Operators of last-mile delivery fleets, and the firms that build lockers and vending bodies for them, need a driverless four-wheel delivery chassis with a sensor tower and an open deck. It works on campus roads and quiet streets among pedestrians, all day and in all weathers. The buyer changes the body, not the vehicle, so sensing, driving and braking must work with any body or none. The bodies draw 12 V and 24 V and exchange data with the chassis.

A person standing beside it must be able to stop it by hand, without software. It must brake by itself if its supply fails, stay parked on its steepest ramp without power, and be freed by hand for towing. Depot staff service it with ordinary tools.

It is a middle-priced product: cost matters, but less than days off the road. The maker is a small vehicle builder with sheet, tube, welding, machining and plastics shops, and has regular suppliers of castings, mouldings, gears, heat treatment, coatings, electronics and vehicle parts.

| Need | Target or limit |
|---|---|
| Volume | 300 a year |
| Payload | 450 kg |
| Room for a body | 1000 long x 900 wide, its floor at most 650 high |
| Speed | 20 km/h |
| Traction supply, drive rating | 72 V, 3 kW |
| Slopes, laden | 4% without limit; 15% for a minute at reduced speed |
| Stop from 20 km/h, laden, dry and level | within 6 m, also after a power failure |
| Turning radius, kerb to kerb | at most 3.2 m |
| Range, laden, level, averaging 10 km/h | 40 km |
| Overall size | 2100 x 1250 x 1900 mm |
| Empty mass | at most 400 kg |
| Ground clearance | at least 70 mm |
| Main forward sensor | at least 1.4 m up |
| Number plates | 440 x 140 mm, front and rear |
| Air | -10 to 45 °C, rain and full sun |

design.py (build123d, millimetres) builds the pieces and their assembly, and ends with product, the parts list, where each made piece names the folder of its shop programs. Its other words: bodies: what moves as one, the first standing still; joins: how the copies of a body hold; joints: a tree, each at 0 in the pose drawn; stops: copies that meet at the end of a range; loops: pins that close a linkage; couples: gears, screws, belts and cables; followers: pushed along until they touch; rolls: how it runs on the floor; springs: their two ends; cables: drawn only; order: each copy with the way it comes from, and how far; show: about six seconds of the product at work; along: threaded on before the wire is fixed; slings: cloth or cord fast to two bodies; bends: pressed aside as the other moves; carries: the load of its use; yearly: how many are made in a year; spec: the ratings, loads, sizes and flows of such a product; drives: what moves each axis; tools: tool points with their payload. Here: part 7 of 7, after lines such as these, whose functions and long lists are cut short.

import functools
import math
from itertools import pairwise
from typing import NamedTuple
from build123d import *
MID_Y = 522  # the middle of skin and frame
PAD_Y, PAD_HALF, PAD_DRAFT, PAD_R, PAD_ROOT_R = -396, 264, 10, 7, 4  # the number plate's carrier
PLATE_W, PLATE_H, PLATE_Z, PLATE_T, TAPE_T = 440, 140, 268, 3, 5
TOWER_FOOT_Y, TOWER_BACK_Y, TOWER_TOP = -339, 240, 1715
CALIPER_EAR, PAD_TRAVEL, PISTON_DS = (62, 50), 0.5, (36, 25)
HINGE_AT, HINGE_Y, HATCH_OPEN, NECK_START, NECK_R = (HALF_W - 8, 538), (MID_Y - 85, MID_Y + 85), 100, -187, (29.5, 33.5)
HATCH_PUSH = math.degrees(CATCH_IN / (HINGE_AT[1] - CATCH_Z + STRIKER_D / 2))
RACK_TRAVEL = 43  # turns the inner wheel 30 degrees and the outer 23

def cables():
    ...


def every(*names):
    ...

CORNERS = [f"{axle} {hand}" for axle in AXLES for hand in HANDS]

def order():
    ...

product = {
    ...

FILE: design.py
    # 72 V behind a 100 A fuse: battery, isolator, fuse box, contactor, inverter; three phase leads of 150 A peak to the drive motor, one lead to its encoder. The charge socket goes to the battery's management board.
    # The steering driver (motor lead, angle sensor lead; 18 A peak) takes 72 V behind the contactor, through a 20 A fuse. Before each closing the board works the precharge relay; the auxiliary contact tells it that the contactor has opened.
    # Neither pole touches the frame. The cases of battery, converters, inverter and drive motor are earthed to its boss. The skins only shed rain: each unit behind them is sealed by itself.
    # 24 V, 22 of its converter's 30 A: payload outlet, sonar box (16 sensors), and the computer, which feeds lidar, radars, cameras, receiver, telematics, display, call buttons and fan.
    # 12 V, 30 A from its converter: payload outlet, and the small battery. From that, through the power module: brake unit at 30 A (four hoses, the parking driver with its two motors, the motor's brake, the fail-safe valve),
    # and controller board at 10 A (beams, position lamps, left and right indicators, stop and reversing lamps, horn, two coils; 6 A with all on).
    # The start buttons latch the power module, which enables both converters; switched off, nothing draws from the small battery.
    # Stop, by wire alone: the first contacts of all four buttons lie in series in the supply of the contactor's and the precharge relay's coils, which cuts drive and steering. The steering's brake, fed by its driver
    # through the motor lead, falls in and holds the wheels' angle. The second contacts lie in the brake unit's stop loop, and it brakes.
    # The brake unit also brakes after 100 ms without a command, and drops the motor's spring-applied brake 2 s later. If 12 V or the unit fails, the fail-safe valve opens and its accumulator brakes all four wheels;
    # 3 s after the failure the parking driver winds both parking brakes on from its own store. If the driver falls silent, the brake unit stops the vehicle.
    # For towing: pull both release levers, open the fail-safe valve's knob, and wind back the parking brakes if they are on.
    # CAN 1: inverter, battery, steering driver, brake unit. CAN 2: computer, sonar box, two ports. In the signal plug two leads are spliced to each set of CAN pins.
    "cables": cables(),
    "order": order(),
    "show": [
        {"move": {"rear left wheel": 200, "steering": -RACK_TRAVEL}, "seconds": 1.5},
        {"move": {"rear left wheel": 400, "steering": RACK_TRAVEL}, "seconds": 2},
        {"move": {"rear left wheel": 500, "steering": 0}, "seconds": 1},
        {"move": {f"{corner} brake": PAD_TRAVEL for corner in CORNERS}, "seconds": 0.3},
        {"move": {"right hatch": -HATCH_PUSH}, "seconds": 0.2},
        {"move": {"right hatch": HATCH_OPEN}, "seconds": 1},
        {"move": {"right hatch": 0}, "seconds": 0.7},
    ],
    "carries": [{"on": every("Cargo insert")[:8], "newtons": 4400}],
    "spec": {"size": [None, 2 * (MID_Y - PAD_Y + TAPE_T + PLATE_T), TOWER_TOP], "grams": 350000, "volts": 72, "watts": 3000},
}
